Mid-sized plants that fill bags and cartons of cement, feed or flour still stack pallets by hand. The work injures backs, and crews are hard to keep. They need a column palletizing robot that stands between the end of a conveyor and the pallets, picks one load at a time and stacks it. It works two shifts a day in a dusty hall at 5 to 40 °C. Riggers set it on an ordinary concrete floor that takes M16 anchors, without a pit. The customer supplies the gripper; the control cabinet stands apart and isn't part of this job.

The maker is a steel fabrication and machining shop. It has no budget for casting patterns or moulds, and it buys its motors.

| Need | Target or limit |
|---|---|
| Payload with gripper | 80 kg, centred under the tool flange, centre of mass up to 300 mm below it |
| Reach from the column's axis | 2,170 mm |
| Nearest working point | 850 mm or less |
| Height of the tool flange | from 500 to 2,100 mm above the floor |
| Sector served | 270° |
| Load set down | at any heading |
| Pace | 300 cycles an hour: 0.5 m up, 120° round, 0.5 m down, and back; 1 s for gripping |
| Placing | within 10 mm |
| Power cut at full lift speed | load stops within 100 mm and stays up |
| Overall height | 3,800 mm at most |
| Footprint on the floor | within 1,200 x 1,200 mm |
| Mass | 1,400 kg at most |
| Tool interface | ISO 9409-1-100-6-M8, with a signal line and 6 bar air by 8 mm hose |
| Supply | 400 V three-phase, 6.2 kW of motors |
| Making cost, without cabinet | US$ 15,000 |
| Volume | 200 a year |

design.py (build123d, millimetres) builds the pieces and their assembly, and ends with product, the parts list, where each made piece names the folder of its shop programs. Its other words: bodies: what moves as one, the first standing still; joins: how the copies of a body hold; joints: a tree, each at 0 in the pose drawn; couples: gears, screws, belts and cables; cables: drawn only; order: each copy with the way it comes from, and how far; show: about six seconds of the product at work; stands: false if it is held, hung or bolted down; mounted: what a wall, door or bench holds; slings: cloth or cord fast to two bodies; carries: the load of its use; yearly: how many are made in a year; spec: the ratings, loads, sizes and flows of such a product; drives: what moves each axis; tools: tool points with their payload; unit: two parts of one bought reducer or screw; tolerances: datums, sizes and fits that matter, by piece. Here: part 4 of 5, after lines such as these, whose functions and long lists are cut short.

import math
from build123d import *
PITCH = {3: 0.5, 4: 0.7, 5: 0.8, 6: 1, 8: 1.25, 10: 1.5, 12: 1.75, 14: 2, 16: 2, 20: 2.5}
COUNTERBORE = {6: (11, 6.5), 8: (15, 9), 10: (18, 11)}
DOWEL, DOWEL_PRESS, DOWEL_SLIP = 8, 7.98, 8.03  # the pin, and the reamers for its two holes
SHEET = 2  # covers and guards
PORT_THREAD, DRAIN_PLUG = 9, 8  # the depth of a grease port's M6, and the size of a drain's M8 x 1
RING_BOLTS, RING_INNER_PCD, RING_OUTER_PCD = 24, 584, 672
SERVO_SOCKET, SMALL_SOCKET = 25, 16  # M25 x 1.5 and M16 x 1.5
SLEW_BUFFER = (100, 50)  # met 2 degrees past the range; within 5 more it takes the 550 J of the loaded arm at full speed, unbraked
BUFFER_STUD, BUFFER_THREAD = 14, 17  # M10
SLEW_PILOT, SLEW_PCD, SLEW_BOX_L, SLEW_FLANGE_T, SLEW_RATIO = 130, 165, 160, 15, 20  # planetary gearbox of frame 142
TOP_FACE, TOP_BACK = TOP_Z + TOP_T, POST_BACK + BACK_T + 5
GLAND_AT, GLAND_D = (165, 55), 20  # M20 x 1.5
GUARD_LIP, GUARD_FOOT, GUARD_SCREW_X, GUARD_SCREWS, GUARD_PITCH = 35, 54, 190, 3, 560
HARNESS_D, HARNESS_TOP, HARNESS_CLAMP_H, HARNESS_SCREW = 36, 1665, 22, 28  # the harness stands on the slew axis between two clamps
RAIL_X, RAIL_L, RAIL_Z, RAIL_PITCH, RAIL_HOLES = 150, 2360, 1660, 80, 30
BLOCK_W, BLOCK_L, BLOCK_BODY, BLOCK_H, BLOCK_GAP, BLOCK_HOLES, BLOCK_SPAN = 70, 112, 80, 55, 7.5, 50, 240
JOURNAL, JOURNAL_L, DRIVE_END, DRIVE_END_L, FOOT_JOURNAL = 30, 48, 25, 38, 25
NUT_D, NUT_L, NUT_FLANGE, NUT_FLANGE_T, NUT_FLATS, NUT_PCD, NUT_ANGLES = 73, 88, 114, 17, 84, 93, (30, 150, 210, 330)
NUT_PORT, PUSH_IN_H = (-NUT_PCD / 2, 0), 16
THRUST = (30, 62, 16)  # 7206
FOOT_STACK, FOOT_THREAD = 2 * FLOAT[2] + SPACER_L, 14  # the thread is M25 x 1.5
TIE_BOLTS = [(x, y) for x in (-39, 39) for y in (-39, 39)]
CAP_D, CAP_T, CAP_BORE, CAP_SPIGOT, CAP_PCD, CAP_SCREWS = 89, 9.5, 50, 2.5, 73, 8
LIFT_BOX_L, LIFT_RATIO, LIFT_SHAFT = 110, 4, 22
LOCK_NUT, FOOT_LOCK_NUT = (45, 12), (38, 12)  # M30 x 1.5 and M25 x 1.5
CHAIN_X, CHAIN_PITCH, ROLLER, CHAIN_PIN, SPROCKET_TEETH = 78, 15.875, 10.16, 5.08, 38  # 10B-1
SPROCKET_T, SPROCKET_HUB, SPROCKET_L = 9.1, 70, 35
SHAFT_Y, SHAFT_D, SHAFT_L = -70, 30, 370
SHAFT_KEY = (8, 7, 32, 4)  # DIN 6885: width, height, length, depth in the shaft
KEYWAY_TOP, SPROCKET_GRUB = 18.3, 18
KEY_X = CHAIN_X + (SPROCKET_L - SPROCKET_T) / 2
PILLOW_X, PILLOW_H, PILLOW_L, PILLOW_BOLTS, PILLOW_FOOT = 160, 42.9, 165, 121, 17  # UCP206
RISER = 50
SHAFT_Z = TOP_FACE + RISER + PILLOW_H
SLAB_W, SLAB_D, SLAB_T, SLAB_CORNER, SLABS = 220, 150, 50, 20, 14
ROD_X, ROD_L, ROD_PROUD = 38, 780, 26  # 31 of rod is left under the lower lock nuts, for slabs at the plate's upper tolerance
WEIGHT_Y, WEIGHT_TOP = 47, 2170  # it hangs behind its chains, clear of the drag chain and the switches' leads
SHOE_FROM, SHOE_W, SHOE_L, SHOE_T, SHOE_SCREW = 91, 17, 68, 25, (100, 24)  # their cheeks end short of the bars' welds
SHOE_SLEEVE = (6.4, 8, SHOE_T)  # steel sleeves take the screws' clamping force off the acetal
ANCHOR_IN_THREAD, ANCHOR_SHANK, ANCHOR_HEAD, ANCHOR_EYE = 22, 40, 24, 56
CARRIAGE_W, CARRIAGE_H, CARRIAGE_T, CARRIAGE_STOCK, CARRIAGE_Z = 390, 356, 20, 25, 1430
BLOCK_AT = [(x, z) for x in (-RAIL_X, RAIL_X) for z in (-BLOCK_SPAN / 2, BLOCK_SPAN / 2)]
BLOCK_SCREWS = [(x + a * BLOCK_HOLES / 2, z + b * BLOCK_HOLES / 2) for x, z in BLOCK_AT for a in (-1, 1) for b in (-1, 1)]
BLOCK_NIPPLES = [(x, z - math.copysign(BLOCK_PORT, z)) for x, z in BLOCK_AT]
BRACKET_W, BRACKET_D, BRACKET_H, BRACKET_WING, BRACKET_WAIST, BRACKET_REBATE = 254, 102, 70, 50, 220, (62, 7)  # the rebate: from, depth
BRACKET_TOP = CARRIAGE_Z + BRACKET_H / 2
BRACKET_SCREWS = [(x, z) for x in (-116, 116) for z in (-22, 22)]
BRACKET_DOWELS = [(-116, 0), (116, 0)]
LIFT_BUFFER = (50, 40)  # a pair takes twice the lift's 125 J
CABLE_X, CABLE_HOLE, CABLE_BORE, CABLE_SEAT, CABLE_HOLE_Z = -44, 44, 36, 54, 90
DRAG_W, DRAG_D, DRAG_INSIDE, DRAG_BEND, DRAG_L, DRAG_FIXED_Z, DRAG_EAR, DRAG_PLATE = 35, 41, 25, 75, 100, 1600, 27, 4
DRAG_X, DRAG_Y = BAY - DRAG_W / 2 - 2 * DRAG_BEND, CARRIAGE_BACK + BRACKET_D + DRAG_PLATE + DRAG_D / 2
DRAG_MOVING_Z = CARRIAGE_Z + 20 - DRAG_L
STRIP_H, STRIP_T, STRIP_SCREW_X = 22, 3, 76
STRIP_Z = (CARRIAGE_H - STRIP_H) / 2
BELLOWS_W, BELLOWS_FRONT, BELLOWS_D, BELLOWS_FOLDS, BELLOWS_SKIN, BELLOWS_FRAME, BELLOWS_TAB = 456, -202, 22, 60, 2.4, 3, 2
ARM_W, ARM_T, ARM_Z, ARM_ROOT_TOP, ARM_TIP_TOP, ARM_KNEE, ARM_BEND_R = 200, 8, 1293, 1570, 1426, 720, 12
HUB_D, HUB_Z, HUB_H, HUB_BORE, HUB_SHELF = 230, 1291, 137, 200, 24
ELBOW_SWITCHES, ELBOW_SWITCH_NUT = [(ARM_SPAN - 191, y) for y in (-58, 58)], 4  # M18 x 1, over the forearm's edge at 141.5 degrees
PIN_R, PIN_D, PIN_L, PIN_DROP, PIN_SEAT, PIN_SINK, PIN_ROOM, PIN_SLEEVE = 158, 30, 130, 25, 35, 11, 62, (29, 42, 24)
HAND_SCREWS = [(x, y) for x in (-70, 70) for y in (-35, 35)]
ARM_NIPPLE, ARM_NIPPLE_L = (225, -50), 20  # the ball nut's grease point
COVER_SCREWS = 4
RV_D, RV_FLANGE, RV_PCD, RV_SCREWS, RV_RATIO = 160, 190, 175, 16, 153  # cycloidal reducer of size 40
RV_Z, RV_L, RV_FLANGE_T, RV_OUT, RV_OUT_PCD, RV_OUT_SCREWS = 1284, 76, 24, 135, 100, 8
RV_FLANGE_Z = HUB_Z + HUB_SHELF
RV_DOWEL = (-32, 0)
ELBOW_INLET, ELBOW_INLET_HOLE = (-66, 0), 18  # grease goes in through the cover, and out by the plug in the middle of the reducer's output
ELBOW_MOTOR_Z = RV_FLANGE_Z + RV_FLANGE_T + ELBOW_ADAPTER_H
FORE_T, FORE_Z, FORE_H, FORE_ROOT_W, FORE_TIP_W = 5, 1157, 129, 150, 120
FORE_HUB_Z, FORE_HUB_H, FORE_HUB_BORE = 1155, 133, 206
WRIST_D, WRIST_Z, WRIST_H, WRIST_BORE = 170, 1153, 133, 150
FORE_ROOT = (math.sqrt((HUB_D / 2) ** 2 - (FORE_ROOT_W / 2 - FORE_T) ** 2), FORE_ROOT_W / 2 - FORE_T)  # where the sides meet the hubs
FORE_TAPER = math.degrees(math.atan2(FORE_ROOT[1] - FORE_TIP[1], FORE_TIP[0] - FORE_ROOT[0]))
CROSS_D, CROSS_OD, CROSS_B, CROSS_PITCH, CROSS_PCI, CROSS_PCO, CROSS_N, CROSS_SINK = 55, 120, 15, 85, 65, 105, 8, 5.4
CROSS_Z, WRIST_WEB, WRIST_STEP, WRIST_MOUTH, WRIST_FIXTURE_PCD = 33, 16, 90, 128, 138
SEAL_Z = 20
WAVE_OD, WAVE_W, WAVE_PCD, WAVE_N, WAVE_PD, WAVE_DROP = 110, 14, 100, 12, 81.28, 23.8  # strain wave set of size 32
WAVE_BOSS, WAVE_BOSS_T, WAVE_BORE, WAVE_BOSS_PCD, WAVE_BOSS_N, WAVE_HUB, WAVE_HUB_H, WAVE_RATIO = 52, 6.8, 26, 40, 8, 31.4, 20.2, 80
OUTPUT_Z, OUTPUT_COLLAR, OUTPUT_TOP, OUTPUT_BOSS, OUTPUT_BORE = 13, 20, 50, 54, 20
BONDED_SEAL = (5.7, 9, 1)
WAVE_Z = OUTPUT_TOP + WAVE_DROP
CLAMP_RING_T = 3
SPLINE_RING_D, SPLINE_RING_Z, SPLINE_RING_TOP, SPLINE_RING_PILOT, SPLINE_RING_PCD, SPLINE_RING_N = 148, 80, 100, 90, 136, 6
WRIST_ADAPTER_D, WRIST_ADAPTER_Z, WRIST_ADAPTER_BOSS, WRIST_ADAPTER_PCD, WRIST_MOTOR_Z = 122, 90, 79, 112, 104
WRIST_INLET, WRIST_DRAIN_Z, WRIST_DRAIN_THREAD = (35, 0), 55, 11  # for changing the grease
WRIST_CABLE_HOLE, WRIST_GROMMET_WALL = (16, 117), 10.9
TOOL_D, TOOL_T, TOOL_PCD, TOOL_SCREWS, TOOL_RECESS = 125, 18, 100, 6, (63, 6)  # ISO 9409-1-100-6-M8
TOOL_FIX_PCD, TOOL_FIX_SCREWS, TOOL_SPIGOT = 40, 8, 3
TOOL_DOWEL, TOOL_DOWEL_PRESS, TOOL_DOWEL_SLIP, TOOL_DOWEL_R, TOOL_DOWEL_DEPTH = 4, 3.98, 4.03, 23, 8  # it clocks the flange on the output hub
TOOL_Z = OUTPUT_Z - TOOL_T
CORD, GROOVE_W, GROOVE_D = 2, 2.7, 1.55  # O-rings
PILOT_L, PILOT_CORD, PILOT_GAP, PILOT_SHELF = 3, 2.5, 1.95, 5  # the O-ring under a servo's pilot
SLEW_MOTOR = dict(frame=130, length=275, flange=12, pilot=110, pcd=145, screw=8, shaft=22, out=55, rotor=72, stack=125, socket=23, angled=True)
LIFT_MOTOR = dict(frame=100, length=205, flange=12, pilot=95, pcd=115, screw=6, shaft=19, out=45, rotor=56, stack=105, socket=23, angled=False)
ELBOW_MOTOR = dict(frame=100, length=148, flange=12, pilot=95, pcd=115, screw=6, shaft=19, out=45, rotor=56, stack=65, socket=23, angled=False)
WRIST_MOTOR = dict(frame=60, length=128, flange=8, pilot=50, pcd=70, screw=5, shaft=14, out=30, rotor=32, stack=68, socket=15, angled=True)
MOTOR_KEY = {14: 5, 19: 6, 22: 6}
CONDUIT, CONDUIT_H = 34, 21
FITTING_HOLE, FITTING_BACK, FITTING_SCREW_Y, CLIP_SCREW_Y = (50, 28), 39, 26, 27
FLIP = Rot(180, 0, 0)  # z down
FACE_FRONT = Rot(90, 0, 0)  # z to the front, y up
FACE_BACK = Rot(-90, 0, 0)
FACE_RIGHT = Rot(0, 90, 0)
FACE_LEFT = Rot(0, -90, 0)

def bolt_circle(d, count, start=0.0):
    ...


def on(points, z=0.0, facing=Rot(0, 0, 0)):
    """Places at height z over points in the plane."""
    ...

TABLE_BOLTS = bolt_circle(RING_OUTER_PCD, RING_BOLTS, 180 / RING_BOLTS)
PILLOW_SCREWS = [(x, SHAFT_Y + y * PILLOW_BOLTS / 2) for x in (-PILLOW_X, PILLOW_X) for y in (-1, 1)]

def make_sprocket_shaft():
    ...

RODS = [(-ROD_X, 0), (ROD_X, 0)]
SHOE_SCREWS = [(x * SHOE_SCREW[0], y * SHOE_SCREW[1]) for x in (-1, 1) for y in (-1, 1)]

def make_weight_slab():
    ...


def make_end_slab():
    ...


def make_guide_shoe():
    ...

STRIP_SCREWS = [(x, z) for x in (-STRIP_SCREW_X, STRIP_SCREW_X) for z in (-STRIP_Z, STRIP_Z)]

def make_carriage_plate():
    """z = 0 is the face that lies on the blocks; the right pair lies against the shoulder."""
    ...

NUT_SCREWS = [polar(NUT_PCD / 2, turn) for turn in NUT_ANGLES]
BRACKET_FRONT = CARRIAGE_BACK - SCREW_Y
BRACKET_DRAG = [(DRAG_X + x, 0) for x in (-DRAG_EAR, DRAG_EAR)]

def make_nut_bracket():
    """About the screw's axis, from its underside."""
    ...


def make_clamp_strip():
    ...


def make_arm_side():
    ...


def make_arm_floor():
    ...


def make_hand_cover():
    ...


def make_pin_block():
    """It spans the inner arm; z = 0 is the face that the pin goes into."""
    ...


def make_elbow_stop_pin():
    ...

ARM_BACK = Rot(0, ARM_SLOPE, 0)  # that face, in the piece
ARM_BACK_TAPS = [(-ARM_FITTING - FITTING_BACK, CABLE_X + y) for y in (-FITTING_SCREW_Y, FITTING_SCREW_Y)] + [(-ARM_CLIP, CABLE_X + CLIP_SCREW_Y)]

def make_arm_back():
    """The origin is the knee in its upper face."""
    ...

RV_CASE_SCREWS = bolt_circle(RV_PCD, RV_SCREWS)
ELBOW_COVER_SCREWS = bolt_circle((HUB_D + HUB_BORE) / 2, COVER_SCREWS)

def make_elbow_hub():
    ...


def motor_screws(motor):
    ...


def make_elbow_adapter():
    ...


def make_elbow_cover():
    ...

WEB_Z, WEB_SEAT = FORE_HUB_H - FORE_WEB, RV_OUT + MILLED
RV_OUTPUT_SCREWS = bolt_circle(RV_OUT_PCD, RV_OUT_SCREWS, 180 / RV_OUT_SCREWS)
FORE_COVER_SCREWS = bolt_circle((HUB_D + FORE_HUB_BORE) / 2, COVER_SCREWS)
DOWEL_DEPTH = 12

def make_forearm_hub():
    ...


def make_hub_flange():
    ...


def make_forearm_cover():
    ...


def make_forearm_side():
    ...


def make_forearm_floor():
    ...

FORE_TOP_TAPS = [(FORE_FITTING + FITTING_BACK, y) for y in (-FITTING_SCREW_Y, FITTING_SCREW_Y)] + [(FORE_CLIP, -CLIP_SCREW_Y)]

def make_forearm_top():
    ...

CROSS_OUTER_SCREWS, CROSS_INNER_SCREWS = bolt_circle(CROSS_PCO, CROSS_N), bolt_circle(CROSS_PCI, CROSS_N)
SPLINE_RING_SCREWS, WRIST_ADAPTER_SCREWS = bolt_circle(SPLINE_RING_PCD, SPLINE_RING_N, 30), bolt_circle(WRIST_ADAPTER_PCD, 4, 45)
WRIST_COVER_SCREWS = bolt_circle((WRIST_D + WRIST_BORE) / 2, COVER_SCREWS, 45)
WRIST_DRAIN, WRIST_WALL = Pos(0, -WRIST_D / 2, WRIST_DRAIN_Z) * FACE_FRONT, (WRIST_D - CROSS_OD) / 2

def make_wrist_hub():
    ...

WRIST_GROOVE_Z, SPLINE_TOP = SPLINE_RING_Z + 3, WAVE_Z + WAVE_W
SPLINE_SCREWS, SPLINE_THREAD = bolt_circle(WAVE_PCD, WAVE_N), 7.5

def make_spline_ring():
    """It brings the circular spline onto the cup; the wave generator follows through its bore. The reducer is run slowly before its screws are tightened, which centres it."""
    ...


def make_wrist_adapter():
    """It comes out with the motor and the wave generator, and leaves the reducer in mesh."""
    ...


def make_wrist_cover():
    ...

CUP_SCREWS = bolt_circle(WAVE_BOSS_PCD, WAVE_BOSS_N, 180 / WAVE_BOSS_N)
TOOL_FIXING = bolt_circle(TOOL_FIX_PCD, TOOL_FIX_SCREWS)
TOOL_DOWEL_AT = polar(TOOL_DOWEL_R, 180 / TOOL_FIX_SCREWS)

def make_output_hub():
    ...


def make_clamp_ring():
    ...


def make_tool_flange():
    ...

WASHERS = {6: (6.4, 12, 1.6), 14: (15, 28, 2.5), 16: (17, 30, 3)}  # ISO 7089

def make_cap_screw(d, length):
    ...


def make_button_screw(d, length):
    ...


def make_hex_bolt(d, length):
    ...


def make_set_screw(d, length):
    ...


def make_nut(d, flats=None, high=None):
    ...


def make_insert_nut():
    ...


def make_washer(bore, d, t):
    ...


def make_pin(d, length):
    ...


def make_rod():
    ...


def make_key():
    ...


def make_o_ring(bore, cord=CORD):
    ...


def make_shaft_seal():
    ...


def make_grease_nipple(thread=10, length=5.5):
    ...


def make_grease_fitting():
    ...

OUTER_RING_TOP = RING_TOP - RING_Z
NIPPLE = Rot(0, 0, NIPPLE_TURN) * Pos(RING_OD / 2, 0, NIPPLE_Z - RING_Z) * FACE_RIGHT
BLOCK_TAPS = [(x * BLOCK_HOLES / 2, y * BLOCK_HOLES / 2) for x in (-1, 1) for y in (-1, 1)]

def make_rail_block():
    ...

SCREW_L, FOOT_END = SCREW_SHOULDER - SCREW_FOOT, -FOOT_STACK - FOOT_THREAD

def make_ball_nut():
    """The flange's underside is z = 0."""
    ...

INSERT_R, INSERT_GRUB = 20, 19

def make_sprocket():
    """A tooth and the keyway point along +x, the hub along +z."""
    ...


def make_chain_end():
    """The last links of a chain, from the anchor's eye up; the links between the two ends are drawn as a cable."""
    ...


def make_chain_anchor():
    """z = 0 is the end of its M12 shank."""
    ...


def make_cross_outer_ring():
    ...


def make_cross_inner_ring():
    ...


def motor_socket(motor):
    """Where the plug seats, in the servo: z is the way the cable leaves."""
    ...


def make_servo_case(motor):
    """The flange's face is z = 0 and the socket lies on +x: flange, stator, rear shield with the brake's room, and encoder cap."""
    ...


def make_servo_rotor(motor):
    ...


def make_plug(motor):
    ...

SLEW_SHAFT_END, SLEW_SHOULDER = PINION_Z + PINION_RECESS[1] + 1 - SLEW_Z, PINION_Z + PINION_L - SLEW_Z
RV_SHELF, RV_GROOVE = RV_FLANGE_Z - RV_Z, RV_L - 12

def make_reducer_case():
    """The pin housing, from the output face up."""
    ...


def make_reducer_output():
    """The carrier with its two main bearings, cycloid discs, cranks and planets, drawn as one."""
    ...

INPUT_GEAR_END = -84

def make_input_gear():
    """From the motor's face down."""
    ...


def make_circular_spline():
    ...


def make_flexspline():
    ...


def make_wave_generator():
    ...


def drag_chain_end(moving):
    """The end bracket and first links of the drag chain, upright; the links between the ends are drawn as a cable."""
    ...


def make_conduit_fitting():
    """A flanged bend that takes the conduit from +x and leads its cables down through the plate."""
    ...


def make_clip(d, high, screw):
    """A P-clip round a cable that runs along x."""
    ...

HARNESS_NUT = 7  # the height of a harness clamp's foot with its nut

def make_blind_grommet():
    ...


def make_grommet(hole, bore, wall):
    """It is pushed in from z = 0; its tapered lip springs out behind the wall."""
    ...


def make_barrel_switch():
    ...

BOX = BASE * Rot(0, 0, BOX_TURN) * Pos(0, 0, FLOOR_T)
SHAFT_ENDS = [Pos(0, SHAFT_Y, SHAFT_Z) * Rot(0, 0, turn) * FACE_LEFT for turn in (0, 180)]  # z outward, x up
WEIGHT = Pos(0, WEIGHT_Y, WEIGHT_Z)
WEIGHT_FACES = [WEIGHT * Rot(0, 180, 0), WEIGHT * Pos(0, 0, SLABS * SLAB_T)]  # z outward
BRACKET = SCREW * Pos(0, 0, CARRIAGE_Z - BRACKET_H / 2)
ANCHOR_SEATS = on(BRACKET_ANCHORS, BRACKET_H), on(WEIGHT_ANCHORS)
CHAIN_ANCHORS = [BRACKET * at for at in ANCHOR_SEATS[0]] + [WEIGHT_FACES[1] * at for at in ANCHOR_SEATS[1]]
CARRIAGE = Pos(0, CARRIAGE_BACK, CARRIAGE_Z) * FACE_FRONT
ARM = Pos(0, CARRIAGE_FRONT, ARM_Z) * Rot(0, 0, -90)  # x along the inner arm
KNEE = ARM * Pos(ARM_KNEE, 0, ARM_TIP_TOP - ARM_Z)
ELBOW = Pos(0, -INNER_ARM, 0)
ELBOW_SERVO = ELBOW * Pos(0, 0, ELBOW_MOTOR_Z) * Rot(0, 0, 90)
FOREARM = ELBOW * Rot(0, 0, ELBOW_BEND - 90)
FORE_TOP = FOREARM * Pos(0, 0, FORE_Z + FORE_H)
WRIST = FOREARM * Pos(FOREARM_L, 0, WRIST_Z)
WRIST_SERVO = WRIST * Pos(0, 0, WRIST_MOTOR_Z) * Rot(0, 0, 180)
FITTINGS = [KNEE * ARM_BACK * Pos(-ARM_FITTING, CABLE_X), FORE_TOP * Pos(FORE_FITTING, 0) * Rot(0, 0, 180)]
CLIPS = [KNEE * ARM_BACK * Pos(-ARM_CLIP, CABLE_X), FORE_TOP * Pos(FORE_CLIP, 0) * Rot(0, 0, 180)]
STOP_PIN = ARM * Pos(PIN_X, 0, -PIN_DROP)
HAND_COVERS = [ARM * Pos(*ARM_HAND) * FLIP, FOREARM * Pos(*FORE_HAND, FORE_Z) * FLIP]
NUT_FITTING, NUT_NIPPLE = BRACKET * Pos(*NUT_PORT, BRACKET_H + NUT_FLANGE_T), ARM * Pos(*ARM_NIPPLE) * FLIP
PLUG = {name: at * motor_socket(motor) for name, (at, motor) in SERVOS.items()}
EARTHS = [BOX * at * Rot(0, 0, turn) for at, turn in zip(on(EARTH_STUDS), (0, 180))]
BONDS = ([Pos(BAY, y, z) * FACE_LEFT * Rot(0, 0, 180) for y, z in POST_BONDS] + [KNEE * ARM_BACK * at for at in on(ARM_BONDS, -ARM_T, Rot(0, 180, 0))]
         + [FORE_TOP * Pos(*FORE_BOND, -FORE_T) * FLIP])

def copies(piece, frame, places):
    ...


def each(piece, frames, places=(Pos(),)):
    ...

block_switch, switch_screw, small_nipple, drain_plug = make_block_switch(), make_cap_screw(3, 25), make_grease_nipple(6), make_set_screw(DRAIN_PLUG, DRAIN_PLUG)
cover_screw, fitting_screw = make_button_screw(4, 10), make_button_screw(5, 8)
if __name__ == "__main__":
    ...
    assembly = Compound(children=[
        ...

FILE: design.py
        *copies(make_washer(*WASHERS[14]), Pos(), on(PILLOW_SCREWS, TOP_FACE + RISER + PILLOW_FOOT)),  # Pillow block washer
        *copies(make_hex_bolt(14, 90), Pos(), on(PILLOW_SCREWS, TOP_FACE + RISER + PILLOW_FOOT + WASHERS[14][2])),  # Pillow block bolt
        SHAFT_ENDS[0] * make_sprocket_shaft(),  # Sprocket shaft-1
        *each(make_key(), SHAFT_ENDS, [Pos(SHAFT_D / 2 - SHAFT_KEY[3], 0, KEY_X) * FACE_RIGHT]),  # Sprocket key
        *each(make_sprocket(), SHAFT_ENDS, [Pos(0, 0, CHAIN_X)]),  # Sprocket
        *each(make_set_screw(6, 16), SHAFT_ENDS, [Pos(SHAFT_D / 2 - SHAFT_KEY[3] + SHAFT_KEY[1] + 16, 0, CHAIN_X + SPROCKET_GRUB) * FACE_RIGHT]),  # Sprocket set screw
        *each(make_chain_end(), CHAIN_ANCHORS, [Pos(0, 0, ANCHOR_EYE - ANCHOR_IN_THREAD)]),  # Lift chain end
        *each(make_chain_anchor(), CHAIN_ANCHORS, [Pos(0, 0, -ANCHOR_IN_THREAD)]),  # Chain anchor
        *each(make_nut(12), CHAIN_ANCHORS),  # Anchor nut

        *each(make_end_slab(), WEIGHT_FACES, [Pos(0, 0, -SLAB_T)]),  # End slab
        *copies(make_weight_slab(), WEIGHT, [Pos(0, 0, k * SLAB_T) for k in range(1, SLABS - 1)]),  # Weight slab
        *copies(make_rod(), WEIGHT, on(RODS, SLABS * SLAB_T + ROD_PROUD)),  # Tie rod
        *each(make_washer(*WASHERS[16]), WEIGHT_FACES, on(RODS)),  # Tie rod washer
        *each(make_insert_nut(), WEIGHT_FACES, on(RODS, WASHERS[16][2])),  # Tie rod nut
        *each(make_guide_shoe(), WEIGHT_FACES, [Rot(0, 0, 0), Rot(0, 0, 180)]),  # Guide shoe
        *each(make_washer(*SHOE_SLEEVE), WEIGHT_FACES, on(SHOE_SCREWS)),  # Shoe sleeve
        *each(make_washer(*WASHERS[6]), WEIGHT_FACES, on(SHOE_SCREWS, SHOE_T)),  # Shoe washer
        *each(make_cap_screw(6, 35), WEIGHT_FACES, on(SHOE_SCREWS, SHOE_T + WASHERS[6][2])),  # Shoe screw

        *copies(make_rail_block(), CARRIAGE, [Pos(x, z, -BLOCK_H) * Rot(0, 0, -math.copysign(90, z)) for x, z in BLOCK_AT]),  # Rail block
        CARRIAGE * make_carriage_plate(),  # Carriage plate-1
        *copies(small_nipple, CARRIAGE, on(BLOCK_NIPPLES, CARRIAGE_T)),  # Block nipple
        CARRIAGE * Pos(CABLE_X, CABLE_HOLE_Z) * make_grommet(CABLE_HOLE, CABLE_BORE, CARRIAGE_T),  # Carriage grommet-1
        *copies(make_cap_screw(8, 20), CARRIAGE, on(BLOCK_SCREWS, CARRIAGE_T - COUNTERBORE[8][1])),  # Block screw
        BRACKET * make_nut_bracket(),  # Nut bracket-1
        *copies(make_cap_screw(10, 25), CARRIAGE, on(BRACKET_SCREWS, CARRIAGE_T - COUNTERBORE[10][1])),  # Bracket screw
        *copies(make_pin(DOWEL, 32), CARRIAGE, on(BRACKET_DOWELS, -14)),  # Bracket dowel
        BRACKET * Pos(0, 0, BRACKET_H) * make_ball_nut(),  # Ball nut-1
        *copies(make_cap_screw(10, 30), BRACKET, on(NUT_SCREWS, BRACKET_H + NUT_FLANGE_T)),  # Ball nut screw
        NUT_FITTING * make_grease_fitting(),  # Grease fitting-1
        NUT_NIPPLE * make_grease_nipple(10, ARM_NIPPLE_L),  # Bulkhead nipple-1
        Pos(DRAG_X, DRAG_Y, DRAG_MOVING_Z) * drag_chain_end(True),  # Drag chain moving end-1
        *copies(make_button_screw(5, 12), BRACKET, [Pos(x, BRACKET_FRONT + BRACKET_D + DRAG_PLATE, BRACKET_H / 2) * FACE_BACK for x, _ in BRACKET_DRAG]),  # Moving end screw
        *copies(make_clamp_strip(), CARRIAGE, on([(0, STRIP_Z), (0, -STRIP_Z)], CARRIAGE_T + BELLOWS_TAB)),  # Clamp strip
        *copies(make_button_screw(8, 20), CARRIAGE, on(STRIP_SCREWS, CARRIAGE_T + BELLOWS_TAB + STRIP_T)),  # Strip screw
        *copies(make_arm_side(), ARM, [Pos(0, y) * FACE_FRONT for y in (ARM_T - ARM_W / 2, ARM_W / 2)]),  # Arm side
        ARM * make_arm_floor(),  # Arm floor-1
        KNEE * make_arm_back(),  # Arm back-1
        *each(make_hand_cover(), HAND_COVERS),  # Hand cover
        *each(cover_screw, HAND_COVERS, on(HAND_SCREWS, SHEET)),  # Hand cover screw
        STOP_PIN * Pos(0, 0, PIN_L - PIN_SEAT) * FLIP * make_pin_block(),  # Pin block-1
        STOP_PIN * make_elbow_stop_pin(),  # Elbow stop pin-1
        STOP_PIN * make_washer(*PIN_SLEEVE),  # Elbow buffer-1
        STOP_PIN * Pos(0, 0, PIN_SINK) * FLIP * make_cap_screw(8, 130),  # Stop pin screw-1
        ELBOW * Pos(0, 0, HUB_Z) * make_elbow_hub(),  # Elbow hub-1
        *copies(make_barrel_switch(), ARM, on(ELBOW_SWITCHES, -ELBOW_SWITCH_NUT)),  # Elbow limit switch
        *copies(make_nut(18, 24, ELBOW_SWITCH_NUT), ARM, on(ELBOW_SWITCHES, -ELBOW_SWITCH_NUT)),  # Elbow switch nut
        ELBOW * Pos(0, 0, RV_Z) * make_reducer_case(),  # Elbow reducer case-1
        FOREARM * Pos(0, 0, RV_Z) * make_reducer_output(),  # Elbow reducer output-1
        ELBOW_SERVO * make_input_gear(),  # Elbow reducer input gear-1
        ELBOW_SERVO * Pos(0, 0, INPUT_GEAR_END) * FLIP * make_cap_screw(6, 50),  # Input gear screw-1
        ELBOW * Pos(0, 0, RV_Z + RV_GROOVE + GROOVE_W / 2) * make_o_ring(157),  # Elbow O-ring-1
        ELBOW * Pos(0, 0, RV_FLANGE_Z + RV_FLANGE_T) * make_elbow_adapter(),  # Elbow adapter-1
        ELBOW * Pos(*ELBOW_INLET, ELBOW_MOTOR_Z) * small_nipple,  # Elbow nipple-1
        ELBOW * Pos(*ELBOW_INLET, HUB_Z + HUB_H + SHEET) * make_blind_grommet(),  # Blind grommet-1
        *each(drain_plug, [FOREARM * Pos(0, 0, RV_Z - 2) * FLIP, WRIST * WRIST_DRAIN]),  # Drain plug
        ELBOW_SERVO * Pos(0, 0, -PILOT_L - PILOT_GAP / 2) * make_o_ring(90, PILOT_CORD),  # Elbow motor O-ring-1
        *copies(make_cap_screw(8, 80), ELBOW, on(RV_CASE_SCREWS, ELBOW_MOTOR_Z)),  # Reducer case screw
        ELBOW_SERVO * make_servo_case(ELBOW_MOTOR),  # Elbow motor stator-1
        ELBOW_SERVO * make_servo_rotor(ELBOW_MOTOR),  # Elbow motor rotor-1
        *copies(make_cap_screw(6, 25), ELBOW_SERVO, on(motor_screws(ELBOW_MOTOR), ELBOW_MOTOR["flange"])),  # Elbow motor screw
        ELBOW * Pos(0, 0, HUB_Z + HUB_H) * make_elbow_cover(),  # Elbow cover-1
        *copies(cover_screw, ELBOW, on(ELBOW_COVER_SCREWS, HUB_Z + HUB_H + SHEET)),  # Elbow cover screw
        FITTINGS[0] * make_conduit_fitting(),  # Arm conduit fitting-1
        FITTINGS[1] * make_conduit_fitting(),  # Forearm conduit fitting-1
        *each(make_clip(CONDUIT, CONDUIT_H, CLIP_SCREW_Y), CLIPS),  # Conduit clip
        *copies(fitting_screw, KNEE * ARM_BACK, on(ARM_BACK_TAPS, 3)),  # Arm conduit screw
        *copies(fitting_screw, FORE_TOP, on(FORE_TOP_TAPS, 3)),  # Forearm conduit screw

        FOREARM * Pos(0, 0, FORE_HUB_Z) * make_forearm_hub(),  # Forearm hub-1
        FOREARM * Pos(0, 0, FORE_HUB_Z + WEB_Z) * make_hub_flange(),  # Hub flange-1
        *copies(make_cap_screw(12, 40), FOREARM, on(RV_OUTPUT_SCREWS, FORE_HUB_Z + WEB_Z, FLIP)),  # Reducer output screw
        FOREARM * Pos(*RV_DOWEL, RV_Z - DOWEL_DEPTH + 2) * make_pin(DOWEL, 20),  # Reducer dowel-1

        FOREARM * Pos(0, 0, FORE_HUB_Z - SHEET) * make_forearm_cover(),  # Forearm cover-1
        *copies(cover_screw, FOREARM, on(FORE_COVER_SCREWS, FORE_HUB_Z - SHEET, FLIP)),  # Forearm cover screw
        *copies(make_forearm_side(), FOREARM, [Pos(FORE_ROOT[0], side * FORE_ROOT[1], FORE_Z + FORE_H / 2) * Rot(-90 * side, 0, 0) * Rot(0, FORE_TAPER, 0) for side in (-1, 1)]),  # Forearm side
        FOREARM * Pos(0, 0, FORE_Z) * make_forearm_floor(),  # Forearm floor-1
        FORE_TOP * Pos(0, 0, -FORE_T) * make_forearm_top(),  # Forearm top-1
        WRIST * make_wrist_hub(),  # Wrist hub-1
        WRIST * Pos(WRIST_GROMMET_WALL - WRIST_D / 2, 0, WRIST_CABLE_HOLE[1]) * FACE_LEFT * make_grommet(WRIST_CABLE_HOLE[0], 10, WRIST_GROMMET_WALL),  # Wrist grommet-1
        WRIST * Pos(0, 0, SEAL_Z) * make_shaft_seal(),  # Wrist seal-1
        WRIST * Pos(0, 0, CROSS_Z) * make_cross_outer_ring(),  # Wrist bearing outer ring-1
        WRIST * Pos(0, 0, CROSS_Z) * make_cross_inner_ring(),  # Wrist bearing inner ring-1
        *copies(make_cap_screw(5, 16), WRIST, on(CROSS_OUTER_SCREWS, CROSS_Z + CROSS_B - CROSS_SINK)),  # Wrist bearing screw
        WRIST * make_output_hub(),  # Output hub-1
        *copies(make_washer(*BONDED_SEAL), WRIST, on(CROSS_INNER_SCREWS, OUTPUT_COLLAR, FLIP)),  # Bonded seal
        *copies(make_cap_screw(5, 25), WRIST, on(CROSS_INNER_SCREWS, OUTPUT_COLLAR - BONDED_SEAL[2], FLIP)),  # Output hub screw
        WRIST * Pos(0, 0, WAVE_Z) * make_flexspline(),  # Flexspline-1
        WRIST * Pos(0, 0, OUTPUT_TOP + WAVE_BOSS_T) * make_clamp_ring(),  # Clamp ring-1
        *copies(make_cap_screw(8, 20), WRIST, on(CUP_SCREWS, OUTPUT_TOP + WAVE_BOSS_T + CLAMP_RING_T)),  # Flexspline screw
        WRIST * Pos(0, 0, WAVE_Z) * make_circular_spline(),  # Circular spline-1
        *copies(make_cap_screw(5, 20), WRIST, on(SPLINE_SCREWS, WAVE_Z, FLIP)),  # Circular spline screw
        WRIST_SERVO * Pos(0, 0, WAVE_Z - WRIST_MOTOR_Z) * make_wave_generator(),  # Wave generator-1
        WRIST_SERVO * Pos(0, 0, WAVE_Z - WRIST_MOTOR_Z - 2) * make_washer(5.3, 20, 2),  # Wave generator washer-1
        WRIST_SERVO * Pos(0, 0, WAVE_Z - WRIST_MOTOR_Z - 2) * FLIP * make_cap_screw(5, 12),  # Wave generator screw, thread lock-1
        WRIST * make_spline_ring(),  # Spline ring-1
        *copies(make_cap_screw(6, 20), WRIST, on(SPLINE_RING_SCREWS, SPLINE_RING_TOP)),  # Spline ring screw
        WRIST * make_wrist_adapter(),  # Wrist adapter-1
        WRIST * Pos(*WRIST_INLET, WRIST_MOTOR_Z) * make_set_screw(6, 6),  # Wrist fill plug-1
        WRIST * Pos(0, 0, SPLINE_RING_TOP - PILOT_L - PILOT_GAP / 2) * make_o_ring(85, PILOT_CORD),  # Wrist adapter O-ring-1
        WRIST * Pos(0, 0, WRIST_GROOVE_Z + GROOVE_W / 2) * make_o_ring(117),  # Wrist O-ring-1
        WRIST_SERVO * Pos(0, 0, -PILOT_L - PILOT_GAP / 2) * make_o_ring(45, PILOT_CORD),  # Wrist motor O-ring-1
        *copies(make_cap_screw(4, 10), WRIST, on(WRIST_ADAPTER_SCREWS, WRIST_MOTOR_Z)),  # Wrist adapter screw
        WRIST_SERVO * make_servo_case(WRIST_MOTOR),  # Wrist motor stator-1
        WRIST_SERVO * make_servo_rotor(WRIST_MOTOR),  # Wrist motor rotor-1
        *copies(make_cap_screw(5, 16), WRIST_SERVO, on(motor_screws(WRIST_MOTOR), WRIST_MOTOR["flange"])),  # Wrist motor screw
        PLUG["wrist"] * make_plug(WRIST_MOTOR),  # Wrist plug-1
        WRIST * Pos(0, 0, WRIST_H) * make_wrist_cover(),  # Wrist cover-1
        *copies(cover_screw, WRIST, on(WRIST_COVER_SCREWS, WRIST_H + SHEET)),  # Wrist cover screw
        WRIST * Pos(0, 0, TOOL_Z) * make_tool_flange(),  # Tool flange-1
        WRIST * Pos(*TOOL_DOWEL_AT, OUTPUT_Z - 5) * make_pin(TOOL_DOWEL, 12),  # Tool flange dowel-1
        *copies(make_cap_screw(6, 16), WRIST, on(TOOL_FIXING, TOOL_Z + TOOL_RECESS[1] + COUNTERBORE[6][1], FLIP)),  # Tool flange screw
    ])


# ================================================================ the product's data
WHITE, BLACK, STEEL, ZINC, DARK = "#ececee paint", "#17171b paint", "bright steel", "zinc steel", "blackened steel"
S235, S355, SHEET_STEEL, ALUMINIUM, C45 = "mild steel S235", "structural steel S355", "steel DC01", "aluminium 6061-T6", "steel C45"
PIECES, COUNT = {}, {}


def made(name, material=S235, finish=WHITE, count=1, **more):
    PIECES[name], COUNT[name] = {"folder": name.lower().replace(" ", "_"), "material": material, "finish": finish, **more}, count


def bought(name, what, count=1, **more):
    PIECES[name], COUNT[name] = {"bought": what, **more}, count


def every(*names):
    return [f"{name}-{k + 1}" for name in names for k in range(COUNT[name])]


def xyz(at):
    return [round(v, 2) + 0.0 for v in at.position]


def way(at):
    """The direction of a place's z."""
    return [round(v, 4) + 0.0 for v in at.z_axis.direction]


def threads(places, d, depth, pitch=None, male=False):
    """Threads that run from each place along its -z."""
    return [{"male": male, "d": d, "pitch": pitch or PITCH[d], "from": xyz(at), "to": xyz(at * Pos(0, 0, -depth))} for at in places]


def servo(axis, what, motor, grams):
    key, name = MOTOR_KEY[motor["shaft"]], f"{axis} motor"
    bought(f"{name} stator", what, material="aluminium and electrical steel", finish=BLACK, grams=0.75 * grams, threads=threads([motor_socket(motor) * Pos(0, 0, 10)], motor["socket"], 10, 1, True))
    bought(f"{name} rotor", what, material="steel", finish=STEEL, grams=0.25 * grams, threads=threads([Pos(0, 0, -motor["out"]) * FLIP], key, 14))


for name in ("Floor plate", "Ring seat", "Turntable", "Back plate", "Sill", "Head plate", "Top plate", "Carriage plate", "Arm floor", "Arm back", "Forearm floor", "Forearm top"):
    made(name)
for name in ("Left post", "Right post", "Slew stop", "Slew dog", "Elbow hub", "Pin block", "Forearm hub", "Hub flange", "Wrist hub"):
    made(name, S355)
made("Stop block", S355, count=4)
made("Elbow stop pin", S355, DARK)
for name, count in (("Stop pad", 2), ("Rail pad", 2), ("Guide bar", 2), ("Chain guide", 2), ("Harness bracket", 3), ("Harness tube", 1), ("Riser", 2), ("Arm side", 2), ("Forearm side", 2), ("Clamp strip", 2)):
    made(name, count=count)
for name, count in (("Connector panel", 1), ("Connector hood", 1), ("Cable duct", 2), ("Hand cover", 2), ("Edge guard", 4), ("Bellows guide", 4), ("Elbow cover", 1), ("Forearm cover", 1), ("Wrist cover", 1)):
    made(name, SHEET_STEEL, count=count)
for name in ("Drive stand", "Elbow adapter", "Wrist adapter"):
    made(name, ALUMINIUM, "aluminium")
for name in ("Bearing cap", "Sprocket shaft", "Spline ring", "Output hub", "Tool flange", "End washer", "Clamp ring"):
    made(name, C45, DARK)
made("Foot housing", finish=DARK)
made("Nut bracket", finish=DARK, threads=threads(ANCHOR_SEATS[0], 12, ANCHOR_IN_THREAD + 6))
made("Pinion", "alloy steel 42CrMo4", DARK)
made("Weight slab", finish="dark grey paint", count=SLABS - 2)
made("End slab", finish="dark grey paint", count=2, threads=threads([Pos(0, 0, SLAB_T) * at for at in ANCHOR_SEATS[1]], 12, ANCHOR_IN_THREAD + 6))
made("Guide shoe", "acetal (POM)", "black plastic", 4)  # they run dry
for name in ("Foot inner spacer", "Foot outer spacer"):
    made(name, S355, DARK)

servo("Slew", "AC servo motor, frame 130, 2.3 kW, 14.6 N m, 1500 rpm, 400 V, thermal protector, multi-turn absolute encoder, spring-applied brake 20 N m 24 V", SLEW_MOTOR, 15500)
servo("Lift", "AC servo motor, frame 100, 2.5 kW, 8 N m, 3000 rpm, 400 V, thermal protector, multi-turn absolute encoder, spring-applied brake 6 N m 24 V", LIFT_MOTOR, 8400)
servo("Elbow", "AC servo motor, frame 100, 1 kW, 3.2 N m, 3000 rpm, 400 V, thermal protector, multi-turn absolute encoder, spring-applied brake 6 N m 24 V", ELBOW_MOTOR, 5700)
servo("Wrist", "AC servo motor, frame 60, 400 W, 1.27 N m, 3000 rpm, 400 V, thermal protector, multi-turn absolute encoder, spring-applied brake 1.3 N m 24 V", WRIST_MOTOR, 1700)
SLEWING_RING = "four-point ball slewing ring bearing 710 x 532 x 72, internal gear module 5, 108 teeth, hardened, lip seals, static 1200 kN"
bought("Slewing ring gear", SLEWING_RING, material="alloy steel", finish=DARK, grams=37000)
bought("Slewing ring outer", SLEWING_RING, material="alloy steel", finish=WHITE, grams=43000, threads=threads(on(TABLE_BOLTS, OUTER_RING_TOP), 12, 28) + threads([NIPPLE], 10, 8, 1))
SLEW_GEARBOX = "planetary gearbox, frame 142, 20 to 1, 500 N m, keyed shaft 40"
bought("Slew gearbox case", SLEW_GEARBOX, material="steel", finish=BLACK, grams=11500, threads=threads(on(bolt_circle(SLEW_MOTOR["pcd"], 4), SLEW_BOX_L), 8, 18))
bought("Slew gearbox output", SLEW_GEARBOX, material="steel", finish=STEEL, grams=4000, threads=threads([Pos(0, 0, SLEW_SHAFT_END) * FLIP], 12, 28))
bought("Slew gearbox input", SLEW_GEARBOX, material="steel", finish=STEEL, grams=550)
LIFT_GEARBOX = "planetary gearbox, frame 100, 4 to 1, 140 N m, shaft 22"
bought("Lift gearbox case", LIFT_GEARBOX, material="aluminium and steel", finish="aluminium", grams=3200, threads=threads(on(TIE_BOLTS, 0, FLIP), 8, 18) + threads(on(motor_screws(LIFT_MOTOR), LIFT_BOX_L), 6, 16))
bought("Lift gearbox output", LIFT_GEARBOX, material="steel", finish=STEEL, grams=1300)
bought("Lift gearbox input", LIFT_GEARBOX, material="steel", finish=STEEL, grams=300)
REDUCER = "cycloidal reducer, size 40, 153 to 1, 412 N m, with its main bearings for 1666 N m of tilting moment, lip seal"
bought("Elbow reducer case", REDUCER, material="steel", finish=DARK, grams=3700)
bought("Elbow reducer output", REDUCER, material="steel", finish=STEEL, grams=6000, threads=threads(on(RV_OUTPUT_SCREWS, 0, FLIP), 12, 24) + threads([FLIP], DRAIN_PLUG, 6, 1))
bought("Elbow reducer input gear", REDUCER, material="steel", finish=STEEL, grams=240)
STRAIN_WAVE = "strain wave reducer, cup component set 32, 80 to 1, 118 N m, boss for 8 x M8"
bought("Circular spline", STRAIN_WAVE, material="cast iron", finish="grey steel", grams=445)
bought("Flexspline", STRAIN_WAVE, material="alloy steel", finish=STEEL, grams=178)
bought("Wave generator", STRAIN_WAVE, material="bearing steel", finish=STEEL, grams=267)
CROSSED_ROLLERS = "bolted crossed roller bearing 55 x 120 x 15, static 29.5 kN"
bought("Wrist bearing outer ring", CROSSED_ROLLERS, material="bearing steel", finish="ground steel", grams=631)
bought("Wrist bearing inner ring", CROSSED_ROLLERS, material="bearing steel", finish="ground steel", grams=369, threads=threads(on(CROSS_INNER_SCREWS, CROSS_B), 5, CROSS_B))
BALL_SCREW = f"ball screw and nut 40 x 40, thread {SCREW_L} long, 39 kN"
bought("Ball screw", BALL_SCREW, material="bearing steel", finish=STEEL, grams=24000, threads=threads([Pos(0, 0, SCREW_L + JOURNAL_L)], JOURNAL, JOURNAL_L - 2 * THRUST[2] + 2, 1.5, True)
       + threads([Pos(0, 0, FOOT_END) * FLIP], FOOT_JOURNAL, FOOT_THREAD + 2, 1.5, True))
bought("Ball nut", BALL_SCREW, material="bearing steel", finish="grey steel", grams=2314, threads=threads([Pos(*NUT_PORT, NUT_FLANGE_T)], 6, PORT_THREAD))
PROFILE_RAIL = "profile rail and carriage 35, standard, 2360 long, 49.5 kN"
bought("Rail", PROFILE_RAIL, 2, material="bearing steel", finish="ground steel", grams=14900)
bought("Rail block", PROFILE_RAIL, 4, material="bearing steel", finish="ground steel", grams=1450, threads=threads(on(BLOCK_TAPS, BLOCK_H), 8, 12))
for ring, grams in (("outer", 100), ("inner", 110)):
    bought(f"Thrust bearing {ring} ring", "angular contact ball bearing 7206 B, 30 x 62 x 16, sealed, paired back to back, 23 kN", 2, material="bearing steel", finish=STEEL, grams=grams)
    bought(f"Foot bearing {ring} ring", "angular contact ball bearing 7205 B, 25 x 52 x 15, sealed, paired back to back, light preload, 14.8 kN", 2, material="bearing steel", finish=STEEL, grams=0.62 * grams)
bought("Lock nut", "bearing lock nut M30 x 1.5, self-locking", material="steel", finish=DARK, grams=75, threads=threads([Pos(0, 0, LOCK_NUT[1])], JOURNAL, LOCK_NUT[1], 1.5))
bought("Foot lock nut", "bearing lock nut M25 x 1.5, self-locking", material="steel", finish=DARK, grams=57, threads=threads([Pos(0, 0, FOOT_LOCK_NUT[1])], FOOT_JOURNAL, FOOT_LOCK_NUT[1], 1.5))
bought("Coupling", "disc coupling 65 x 78 with slit clamp hubs, bores 25 and 22, 100 N m", material="aluminium", finish="#a39a88 aluminium", grams=620)
PILLOW_BLOCK = "pillow block ball bearing of size 206 for a shaft of 30, 19.5 kN"
bought("Pillow block housing", PILLOW_BLOCK, 2, material="cast iron", finish="#9aa09a paint", grams=1100)
bought("Pillow block inner ring", PILLOW_BLOCK, 2, material="bearing steel 100Cr6", finish=STEEL, grams=200, threads=threads([Pos(INSERT_R, 0, INSERT_GRUB) * FACE_RIGHT], 6, INSERT_R - SHAFT_D / 2))
bought("Sprocket", "sprocket 10B-1, 38 teeth, bore 30, keyway 8", 2, material=C45, finish=ZINC, grams=2500, threads=threads([Pos(SPROCKET_HUB / 2, 0, SPROCKET_GRUB) * FACE_RIGHT], 6, SPROCKET_HUB / 2 - KEYWAY_TOP))
bought("Sprocket key", "parallel key DIN6885 A 8 x 7 x 32, steel C45", 2, material=C45, finish=STEEL, grams=13)
CHAIN_LINKS = round((2 * SHAFT_Z - BRACKET_TOP - WEIGHT_TOP - 2 * (ANCHOR_EYE - ANCHOR_IN_THREAD)) / CHAIN_PITCH + SPROCKET_TEETH / 2)
bought("Lift chain end", f"end of a lift chain 10B-1, {CHAIN_LINKS} pitches long, 22.2 kN, with connecting link", 4, material="steel", finish=DARK, grams=95)  # two chains are bought, each in one length
bought("Chain anchor", "chain anchor bolt M12 for 10B-1", 4, material="steel", finish=DARK, grams=74, threads=threads([Pos(0, 0, ANCHOR_SHANK)], 12, ANCHOR_SHANK, male=True))
for name in ("Upper bellows", "Lower bellows"):
    bought(name, f"way cover, {name.lower()} of coated fabric with stiffeners, {BELLOWS_W} wide, {BELLOWS_FOLDS} folds, 120 to 2160 long", material="fabric", finish="#0b0b0e rubber", grams=1500)
for name, (d, high), rating, count, grams in (("Slew buffer", SLEW_BUFFER, "690 J, 50 kN", 2, 420), ("Lift buffer", LIFT_BUFFER, "130 J, 12 kN", 4, 85)):
    bought(name, f"cellular polyurethane stop buffer {d} x {high} on a steel plate with stud M10, {rating}", count, material="rubber", finish="black rubber", grams=grams, threads=threads([Pos()], 10, BUFFER_STUD, male=True))
bought("Elbow buffer", "polyurethane buffer sleeve 29 x 42 x 24, 90 Shore A", material="rubber", finish="black rubber", grams=20)
for name, face in (("Slew limit switch", "top"), ("Lift limit switch", "end")):
    bought(name, f"inductive proximity switch, block 18 x 18 x 34, {face} sensing, PNP, normally closed, 5 mm, 24 V, with plug-in lead", 2, material="PBT", finish="yellow plastic", grams=22)
bought("Elbow limit switch", "inductive proximity switch M18 x 1, flush, PNP, normally closed, 5 mm, 24 V, with plug-in lead", 2, material="brass", finish="nickel", grams=50, threads=threads([Pos(0, 0, 40)], 18, 40, 1, True))
bought("Elbow switch nut", "hex lock nut M18x1, 24 across flats, 4 high", 2, material="brass", finish="nickel", grams=8, threads=threads([Pos(0, 0, ELBOW_SWITCH_NUT)], 18, ELBOW_SWITCH_NUT, 1))
bought("Entry frame", "split cable entry frame with strain relief, 220 x 20, for 13 cables", material="PA6", finish="black plastic", grams=70)
bought("Terminal strip", "terminal strip, 12 poles, spring clamps, 1.5 mm2, 160 V 8 A", material="PA6", finish="grey plastic", grams=20)
bought("Motor plug", "hybrid servo plug M23, keyed, 630 V 30 A", 3, material="zinc", finish="#3a3a44 paint", grams=110, threads=threads([Pos(0, 0, 10)], LIFT_MOTOR["socket"], 10, 1))
bought("Wrist plug", "hybrid servo plug M15, keyed, 630 V 14 A", material="zinc", finish="#3a3a44 paint", grams=32, threads=threads([Pos(0, 0, 10)], WRIST_MOTOR["socket"], 10, 1))
bought("Servo socket", "hybrid servo panel socket M23, keyed, 630 V 30 A, thread M25 x 1.5", 4, material="zinc", finish="nickel", grams=65, threads=threads([Pos()], SERVO_SOCKET, 12, 1.5, True))
bought("Signal socket", "signal panel socket M12, 12 poles, keyed, 30 V 1.5 A, thread M16 x 1.5", 2, material="brass", finish="nickel", grams=25, threads=threads([Pos()], SMALL_SOCKET, 12, 1.5, True))
bought("Air fitting", "push-in bulkhead fitting M16 x 1.5, 8 mm tube, 10 bar", 2, material="brass", finish="nickel", grams=30, threads=threads([Pos()], SMALL_SOCKET, 12, 1.5, True))
bought("Servo socket nut", "hex lock nut M25x1.5, 30 across flats, 3.5 high", 4, material="brass", finish="nickel", grams=8, threads=threads([Pos(0, 0, 3.5)], SERVO_SOCKET, 3.5, 1.5))
bought("Small socket nut", "hex lock nut M16x1.5, 19 across flats, 2.8 high", 2, material="brass", finish="nickel", grams=3, threads=threads([Pos(0, 0, 2.8)], SMALL_SOCKET, 2.8, 1.5))
for name, count in (("Earth terminal", len(EARTHS)), ("Bonding terminal", len(BONDS))):
    bought(name, "ring terminal M6, 6 mm2", count, material="copper", finish="tin", grams=3)
bought("Harness clamp", "rubber-lined steel P-clip for a harness of 36, with captive nut M5", 2, material="steel", finish=DARK, grams=25, threads=threads([Pos(0, HARNESS_SCREW, HARNESS_NUT)], 5, HARNESS_NUT))
bought("Tube bush", "push-in end bush for a cable tube 60 x 2", 2, material="PA6", finish="black plastic", grams=5)
bought("Lead clip", "nylon P-clip for a cable of 4", material="PA6", finish="black plastic", grams=1)
bought("Blind grommet", "rubber blind grommet for a hole of 18, wall 2", material="rubber", finish="#dcdcd4 rubber", grams=1)
bought("Cable gland", "cable gland M20 x 1.5 for 8 to 13 mm", material="PA6", finish="black plastic", grams=11, threads=threads([Pos()], GLAND_D, 8, 1.5, True))
bought("Lead grommet", "rubber grommet for a hole of 20, wall 6, bore 12", 3, material="rubber", finish="black rubber", grams=3)
bought("Carriage grommet", "rubber grommet sleeve for a hole of 44, wall 20, bore 36", material="rubber", finish="black rubber", grams=16)
bought("Wrist grommet", "rubber grommet for a hole of 16, wall 11, bore 10", material="rubber", finish="black rubber", grams=3)
bought("Cable clip", "nylon P-clip for a cable of 12", material="PA6", finish="black plastic", grams=2)
bought("Cable tie", "cable tie 4.8 x 500, nylon, 220 N", material="PA6", finish="black plastic", grams=3, flexible=True)
bought("Centre bush", "rubber cable entry bush for a hole of 130, wall 25, bore 44", material="rubber", finish="black rubber", grams=110)
bought("Grommet", "rubber grommet for a hole of 48, wall 6, bore 40", 2, material="rubber", finish="black rubber", grams=10)
for name in ("Drag chain fixed end", "Drag chain moving end"):
    bought(name, f"{name.lower()} with its tie comb, {DRAG_INSIDE} x {DRAG_INSIDE} inside, bend radius {DRAG_BEND}, chain 1300 long", material="PA6-GF30", finish="black plastic", grams=50)
bought("Arm conduit fitting", "flanged conduit bend for corrugated conduit 34, black", material="PA6", finish="black plastic", grams=50)
bought("Forearm conduit fitting", "flanged conduit bend for corrugated conduit 34, grey", material="PA6", finish="#8d9194 plastic", grams=50)
bought("Conduit clip", "nylon P-clip for conduit 34", 2, material="PA6", finish="#dcdcd4 plastic", grams=5)
bought("Grease nipple", "cone-head grease nipple, straight, thread M10 x 1", 2, material="steel", finish="grey steel", grams=8, threads=threads([Pos()], 10, 5.5, 1, True))
for name, count in (("Block nipple", 4), ("Elbow nipple", 1)):
    bought(name, "grease nipple M6, DIN 71412 A, straight", count, material="steel", finish=ZINC, grams=3.1, threads=threads([Pos()], 6, 5.5, male=True))
bought("Bulkhead nipple", "cone-head grease nipple on a push-in bulkhead M10 x 1 for a 4 mm grease line", material="steel", finish=ZINC, grams=14, threads=threads([Pos()], 10, ARM_NIPPLE_L, 1, True))
bought("Grease fitting", "push-in connector M6 for a 4 mm grease line, 80 bar", material="brass", finish="nickel", grams=8, threads=threads([Pos()], 6, 5, male=True))
bought("Drain plug", "taper screw plug DIN906 M8x1, steel, hexagon socket 4", 2, material="steel", finish=WHITE, grams=2.5, threads=threads([Pos()], DRAIN_PLUG, DRAIN_PLUG, 1, True))
bought("Wrist seal", "rotary shaft seal 75 x 90 x 8, type A, nbr", material="rubber NBR", finish="black rubber", grams=20)
bought("Elbow O-ring", "ORING 157x2", material="rubber NBR")
bought("Wrist O-ring", "ORING 117x2", material="rubber NBR")
bought("Wrist adapter O-ring", "ORING 85x2.5", material="rubber NBR")
bought("Elbow motor O-ring", "ORING 90x2.5", material="rubber NBR")
bought("Wrist motor O-ring", "ORING 45x2.5", material="rubber NBR")
bought("Bonded seal", "bonded seal M5, 5.7 x 9 x 1, nitrile", CROSS_N, material="steel", finish=ZINC, grams=0.3)
bought("Wave generator washer", "mudguard washer 5.3 x 20 x 2", material="steel", finish=ZINC, grams=4.5)
bought("Shoe sleeve", "compression limiter, steel spacer sleeve 6.4 x 8 x 25", 8, material="steel", finish=ZINC, grams=3.5)
# Cap screws are class 12.9. Those of the drives, the carriage, the counterweight and the tool flange go in with medium thread lock.
for name, what, count in (
        ("Gear ring screw", "ISO4762 M12x65", RING_BOLTS), ("Slew switch screw", "ISO4762 M3x25", 4), ("Lift switch screw", "ISO4762 M3x25", 4), ("Box screw", "ISO4762 M6x12", 6), ("Earth screw", "ISO4762 M6x10", len(EARTHS)),
        ("Bonding screw", "ISO7380 M6x8", len(BONDS)), ("Stop pad screw", "ISO4762 M6x16", 4), ("Lead clip screw", "ISO7380 M5x12", 1), ("Duct screw", "ISO4762 M6x12", 4), ("Harness clamp screw", "ISO7380 M5x12", 2),
        ("Stop pin screw", "ISO4762 M8x130", 1), ("Spline ring screw", "ISO4762 M6x20", SPLINE_RING_N), ("Wrist fill plug", "ISO4026 M6x6", 1), ("Tool flange dowel", "ISO2338 4x12", 1),
        ("Slew gearbox screw", "ISO4762 M10x30", 4), ("Pinion screw, thread lock", "ISO4762 M12x30", 1), ("Slew motor screw", "ISO4762 M8x25", 4), ("Rail screw", "ISO4762 M8x25", 2 * RAIL_HOLES),
        ("Entry frame screw", "ISO4762 M6x30", 2), ("Terminal strip screw", "ISO4762 M4x20", 2), ("Cable clip screw", "ISO7380 M5x12", 1),
        ("Guard screw", "ISO7380 M5x10", 4 * GUARD_SCREWS), ("Fixed end screw", "ISO7380 M5x8", 2), ("Moving end screw", "ISO7380 M5x12", 2), ("Bellows screw, thread lock", "ISO7380 M5x12", 4),
        ("Foot housing screw", "ISO4762 M8x100", 4), ("Top plate screw", "ISO4762 M12x45", 8), ("Top plate dowel", "ISO2338 8x40", 2), ("Bearing cap screw", "ISO4762 M5x20", CAP_SCREWS), ("Tie bolt", "ISO4762 M8x150", 4),
        ("Lift motor screw", "ISO4762 M6x25", 4), ("Pillow block set screw", "ISO4026 M6x5", 2), ("Pillow block washer", "ISO7089 M14", 4), ("Pillow block bolt", "ISO4017 M14x90", 4), ("Sprocket set screw", "ISO4026 M6x16", 2),
        ("Anchor nut", "ISO4032 M12", 4), ("Tie rod", f"ROD M16x{ROD_L}", 2), ("Tie rod washer", "ISO7089 M16", 4), ("Tie rod nut", "ISO7040 M16", 4), ("Shoe washer", "ISO7089 M6", 8), ("Shoe screw", "ISO4762 M6x35", 8),
        ("Bracket dowel", "ISO2338 8x32", 2), ("Ball nut screw", "ISO4762 M10x30", 4), ("Input gear screw", "ISO4762 M6x50", 1), ("Reducer case screw", "ISO4762 M8x80", RV_SCREWS), ("Elbow motor screw", "ISO4762 M6x25", 4),
        ("Arm conduit screw", "ISO7380 M5x8", 3), ("Forearm conduit screw", "ISO7380 M5x8", 3), ("Reducer output screw", "ISO4762 M12x40", RV_OUT_SCREWS), ("Reducer dowel", "ISO2338 8x20", 1),
        ("Wrist bearing screw", "ISO4762 M5x16", CROSS_N), ("Output hub screw", "ISO4762 M5x25", CROSS_N), ("Flexspline screw", "ISO4762 M8x20", WAVE_BOSS_N), ("Circular spline screw", "ISO4762 M5x20", WAVE_N),
        ("Wave generator screw, thread lock", "ISO4762 M5x12", 1), ("Wrist adapter screw", "ISO4762 M4x10", 4), ("Wrist motor screw", "ISO4762 M5x16", 4), ("Tool flange screw", "ISO4762 M6x16", TOOL_FIX_SCREWS)):
    bought(name, what, count)
for name, what, count in (("Turntable bolt", "ISO4017 M12x45", RING_BOLTS), ("Block screw", "ISO4762 M8x20", 16), ("Bracket screw", "ISO4762 M10x25", 4), ("Hand cover screw", "ISO7380 M4x10", 2 * len(HAND_SCREWS)),
                          ("Elbow cover screw", "ISO7380 M4x10", COVER_SCREWS), ("Forearm cover screw", "ISO7380 M4x10", COVER_SCREWS), ("Wrist cover screw", "ISO7380 M4x10", COVER_SCREWS)):
    bought(name, what, count, finish=WHITE)
bought("Strip screw", "ISO7380 M8x20", 4, finish=DARK)

BODIES = {
    "base": every("Floor plate"),
    "column": every("Upper bellows", "Lower bellows", "Slewing ring outer", "Grease nipple", "Turntable", "Turntable bolt", "Slew dog", "Slew gearbox case", "Slew gearbox screw", "Slew motor stator", "Slew motor screw", "Left post", "Right post",
                    "Back plate", "Sill", "Head plate", "Rail pad", "Guide bar", "Chain guide", "Rail", "Rail screw", "Edge guard", "Bellows guide", "Guard screw", "Lift buffer", "Lift limit switch", "Lift switch screw", "Grommet", "Lead grommet", "Centre bush", "Drag chain fixed end", "Fixed end screw",
                    "Foot housing", "Foot housing screw", "Bellows screw, thread lock", "Top plate", "Top plate screw", "Top plate dowel", "Cable gland", "Cable clip", "Cable clip screw", "Cable tie", "Drive stand", "Thrust bearing outer ring", "Bearing cap", "Bearing cap screw",
                    "Foot bearing outer ring", "Foot outer spacer", "Lift gearbox case", "Tie bolt", "Lift motor stator", "Lift motor screw", "Riser", "Pillow block housing", "Pillow block washer", "Pillow block bolt", "Stop block", "Harness tube", "Tube bush")
    + every("Harness bracket")[1:] + every("Bonding terminal")[:2] + every("Bonding screw")[:2] + ["Harness clamp-2", "Harness clamp screw-2", "Motor plug-1", "Motor plug-2"],
    "pinion": every("Slew gearbox output", "Pinion", "End washer", "Pinion screw, thread lock"),
    "slew rotor": every("Slew motor rotor", "Slew gearbox input"),
    "lift screw": every("Ball screw", "Thrust bearing inner ring", "Lock nut", "Foot bearing inner ring", "Foot inner spacer", "Foot lock nut", "Coupling", "Lift gearbox output"),
    "lift rotor": every("Lift motor rotor", "Lift gearbox input"),
    "sprockets": every("Sprocket shaft", "Sprocket", "Sprocket key", "Sprocket set screw", "Pillow block inner ring", "Pillow block set screw"),
    "counterweight": every("End slab", "Weight slab", "Tie rod", "Tie rod washer", "Tie rod nut", "Guide shoe", "Shoe sleeve", "Shoe washer", "Shoe screw") + every("Chain anchor")[2:] + every("Anchor nut")[2:] + every("Lift chain end")[2:],
    "carriage": every("Carriage plate", "Carriage grommet", "Rail block", "Block screw", "Nut bracket", "Bracket screw", "Bracket dowel", "Ball nut", "Ball nut screw", "Drag chain moving end", "Moving end screw", "Clamp strip", "Strip screw", "Arm side", "Arm floor",
                      "Arm back", "Elbow hub", "Elbow limit switch", "Elbow switch nut", "Elbow reducer case", "Elbow O-ring", "Elbow motor O-ring", "Elbow adapter", "Reducer case screw", "Elbow motor stator", "Elbow motor screw", "Elbow cover", "Elbow cover screw",
                      "Arm conduit fitting", "Arm conduit screw", "Block nipple", "Grease fitting", "Bulkhead nipple", "Elbow nipple", "Blind grommet", "Pin block", "Elbow stop pin", "Elbow buffer", "Stop pin screw")
    + every("Chain anchor")[:2] + every("Anchor nut")[:2] + every("Lift chain end")[:2] + every("Bonding terminal")[2:4] + every("Bonding screw")[2:4] + every("Hand cover screw")[:4] + ["Hand cover-1", "Motor plug-3", "Conduit clip-1"],
    "elbow rotor": every("Elbow motor rotor", "Elbow reducer input gear", "Input gear screw"),
    "forearm": every("Forearm hub", "Hub flange", "Elbow reducer output", "Reducer output screw", "Reducer dowel", "Forearm cover", "Forearm cover screw", "Forearm side", "Forearm floor", "Forearm top", "Forearm conduit fitting",
                     "Forearm conduit screw", "Wrist hub", "Wrist grommet", "Wrist seal", "Wrist bearing outer ring", "Wrist bearing screw", "Circular spline", "Circular spline screw", "Wrist adapter", "Wrist O-ring", "Wrist motor O-ring", "Wrist adapter screw",
                     "Wrist motor stator", "Wrist motor screw", "Wrist plug", "Wrist cover", "Wrist cover screw", "Spline ring", "Spline ring screw", "Wrist adapter O-ring", "Wrist fill plug", "Drain plug")
    + every("Hand cover screw")[4:] + ["Hand cover-2", "Bonding terminal-5", "Bonding screw-5", "Conduit clip-2", "Signal socket-2", "Air fitting-2"],
    "wrist rotor": every("Wrist motor rotor", "Wave generator", "Wave generator washer", "Wave generator screw, thread lock"),
    "flange": every("Tool flange", "Tool flange screw", "Tool flange dowel", "Output hub", "Bonded seal", "Output hub screw", "Wrist bearing inner ring", "Flexspline", "Clamp ring", "Flexspline screw"),
}

POSTS = every("Left post", "Right post")
WELDS = ([("Floor plate-1", copy) for copy in every("Ring seat", "Slew stop")] + [("Floor plate-1", "Harness bracket-1"), ("Turntable-1", "Slew dog-1"), ("Turntable-1", "Back plate-1"), ("Head plate-1", "Back plate-1")]  # all MAG
         + [(post, copy) for post in POSTS for copy in every("Turntable", "Back plate", "Sill", "Head plate")]
         + [*zip(POSTS, every("Rail pad")), *zip(POSTS, every("Guide bar")), *zip(2 * POSTS, every("Stop block"))] + [("Right post-1", bar) for bar in every("Chain guide")]
         + [(bracket, other) for bracket in every("Harness bracket")[1:] for other in ("Right post-1", "Harness tube-1")] + [(side, "Pin block-1") for side in every("Arm side")]
         + [(end, plate) for end in every("Carriage plate", "Elbow hub") for plate in every("Arm side", "Arm floor", "Arm back")] + [(side, plate) for side in every("Arm side") for plate in every("Arm floor", "Arm back")]
         + [(end, plate) for end in every("Forearm hub", "Wrist hub") for plate in every("Forearm side", "Forearm floor", "Forearm top")]
         + [(side, plate) for side in every("Forearm side") for plate in every("Forearm floor", "Forearm top")] + [("Forearm hub-1", "Hub flange-1")])
PRESSED = ([(copy, "Head plate-1") for copy in every("Top plate dowel")] + [(copy, "Nut bracket-1") for copy in every("Bracket dowel")] + [("Reducer dowel-1", "Elbow reducer output-1"), ("Tool flange dowel-1", "Output hub-1"), ("Wrist seal-1", "Wrist hub-1")]
           + [("Pinion-1", "Slew gearbox output-1"), ("Elbow buffer-1", "Elbow stop pin-1")] + [(copy, "Harness tube-1") for copy in every("Tube bush")]
           + [(copy, "Ball screw-1") for copy in every("Thrust bearing inner ring", "Foot bearing inner ring")])
CLAMPED = [("Coupling-1", "Ball screw-1"), ("Coupling-1", "Lift gearbox output-1")]
LINKED = [*zip(every("Lift chain end"), every("Chain anchor"))]
TIED = [("Cable tie-1", "Lift motor stator-1")]

ABOVE, BELOW, FRONT, BEHIND, LEFT, RIGHT = [0, 0, 1], [0, 0, -1], [0, -1, 0], [0, 1, 0], [-1, 0, 0], [1, 0, 0]


def put(what, side=None, travel=100):
    """One step: a copy, a group, all copies of a piece, or a list of these."""
    names = [copy for name in ([what] if isinstance(what, str) else what) for copy in (every(name) if name in COUNT else [name])]
    return {"put": names, "from": side, "travel": travel} if side else {"put": names}

def group(name, *steps):
    return {"group": name, "steps": list(steps)}


def bond(k):
    return [put(f"Bonding {part}-{k + 1}", way(BONDS[k]), 30) for part in ("terminal", "screw")]


def motor(axis):
    return [f"{axis} motor stator", f"{axis} motor rotor"]


def gearbox(axis):
    return [f"{axis} gearbox {part}" for part in ("case", "output", "input")]


BOX_OUT, BOX_IN, ARM_UP = way(BOX * FACE_RIGHT), way(BOX * FACE_LEFT), way(KNEE * ARM_BACK)
NUT_SCREW_WAY = [[0, 0, CARRIAGE_H / 2], [0, -200, 0]]  # over the carriage plate
ORDER = [
    put("Floor plate"), put("Ring seat", ABOVE), put(["Slew stop", "Harness bracket-1"], ABOVE),
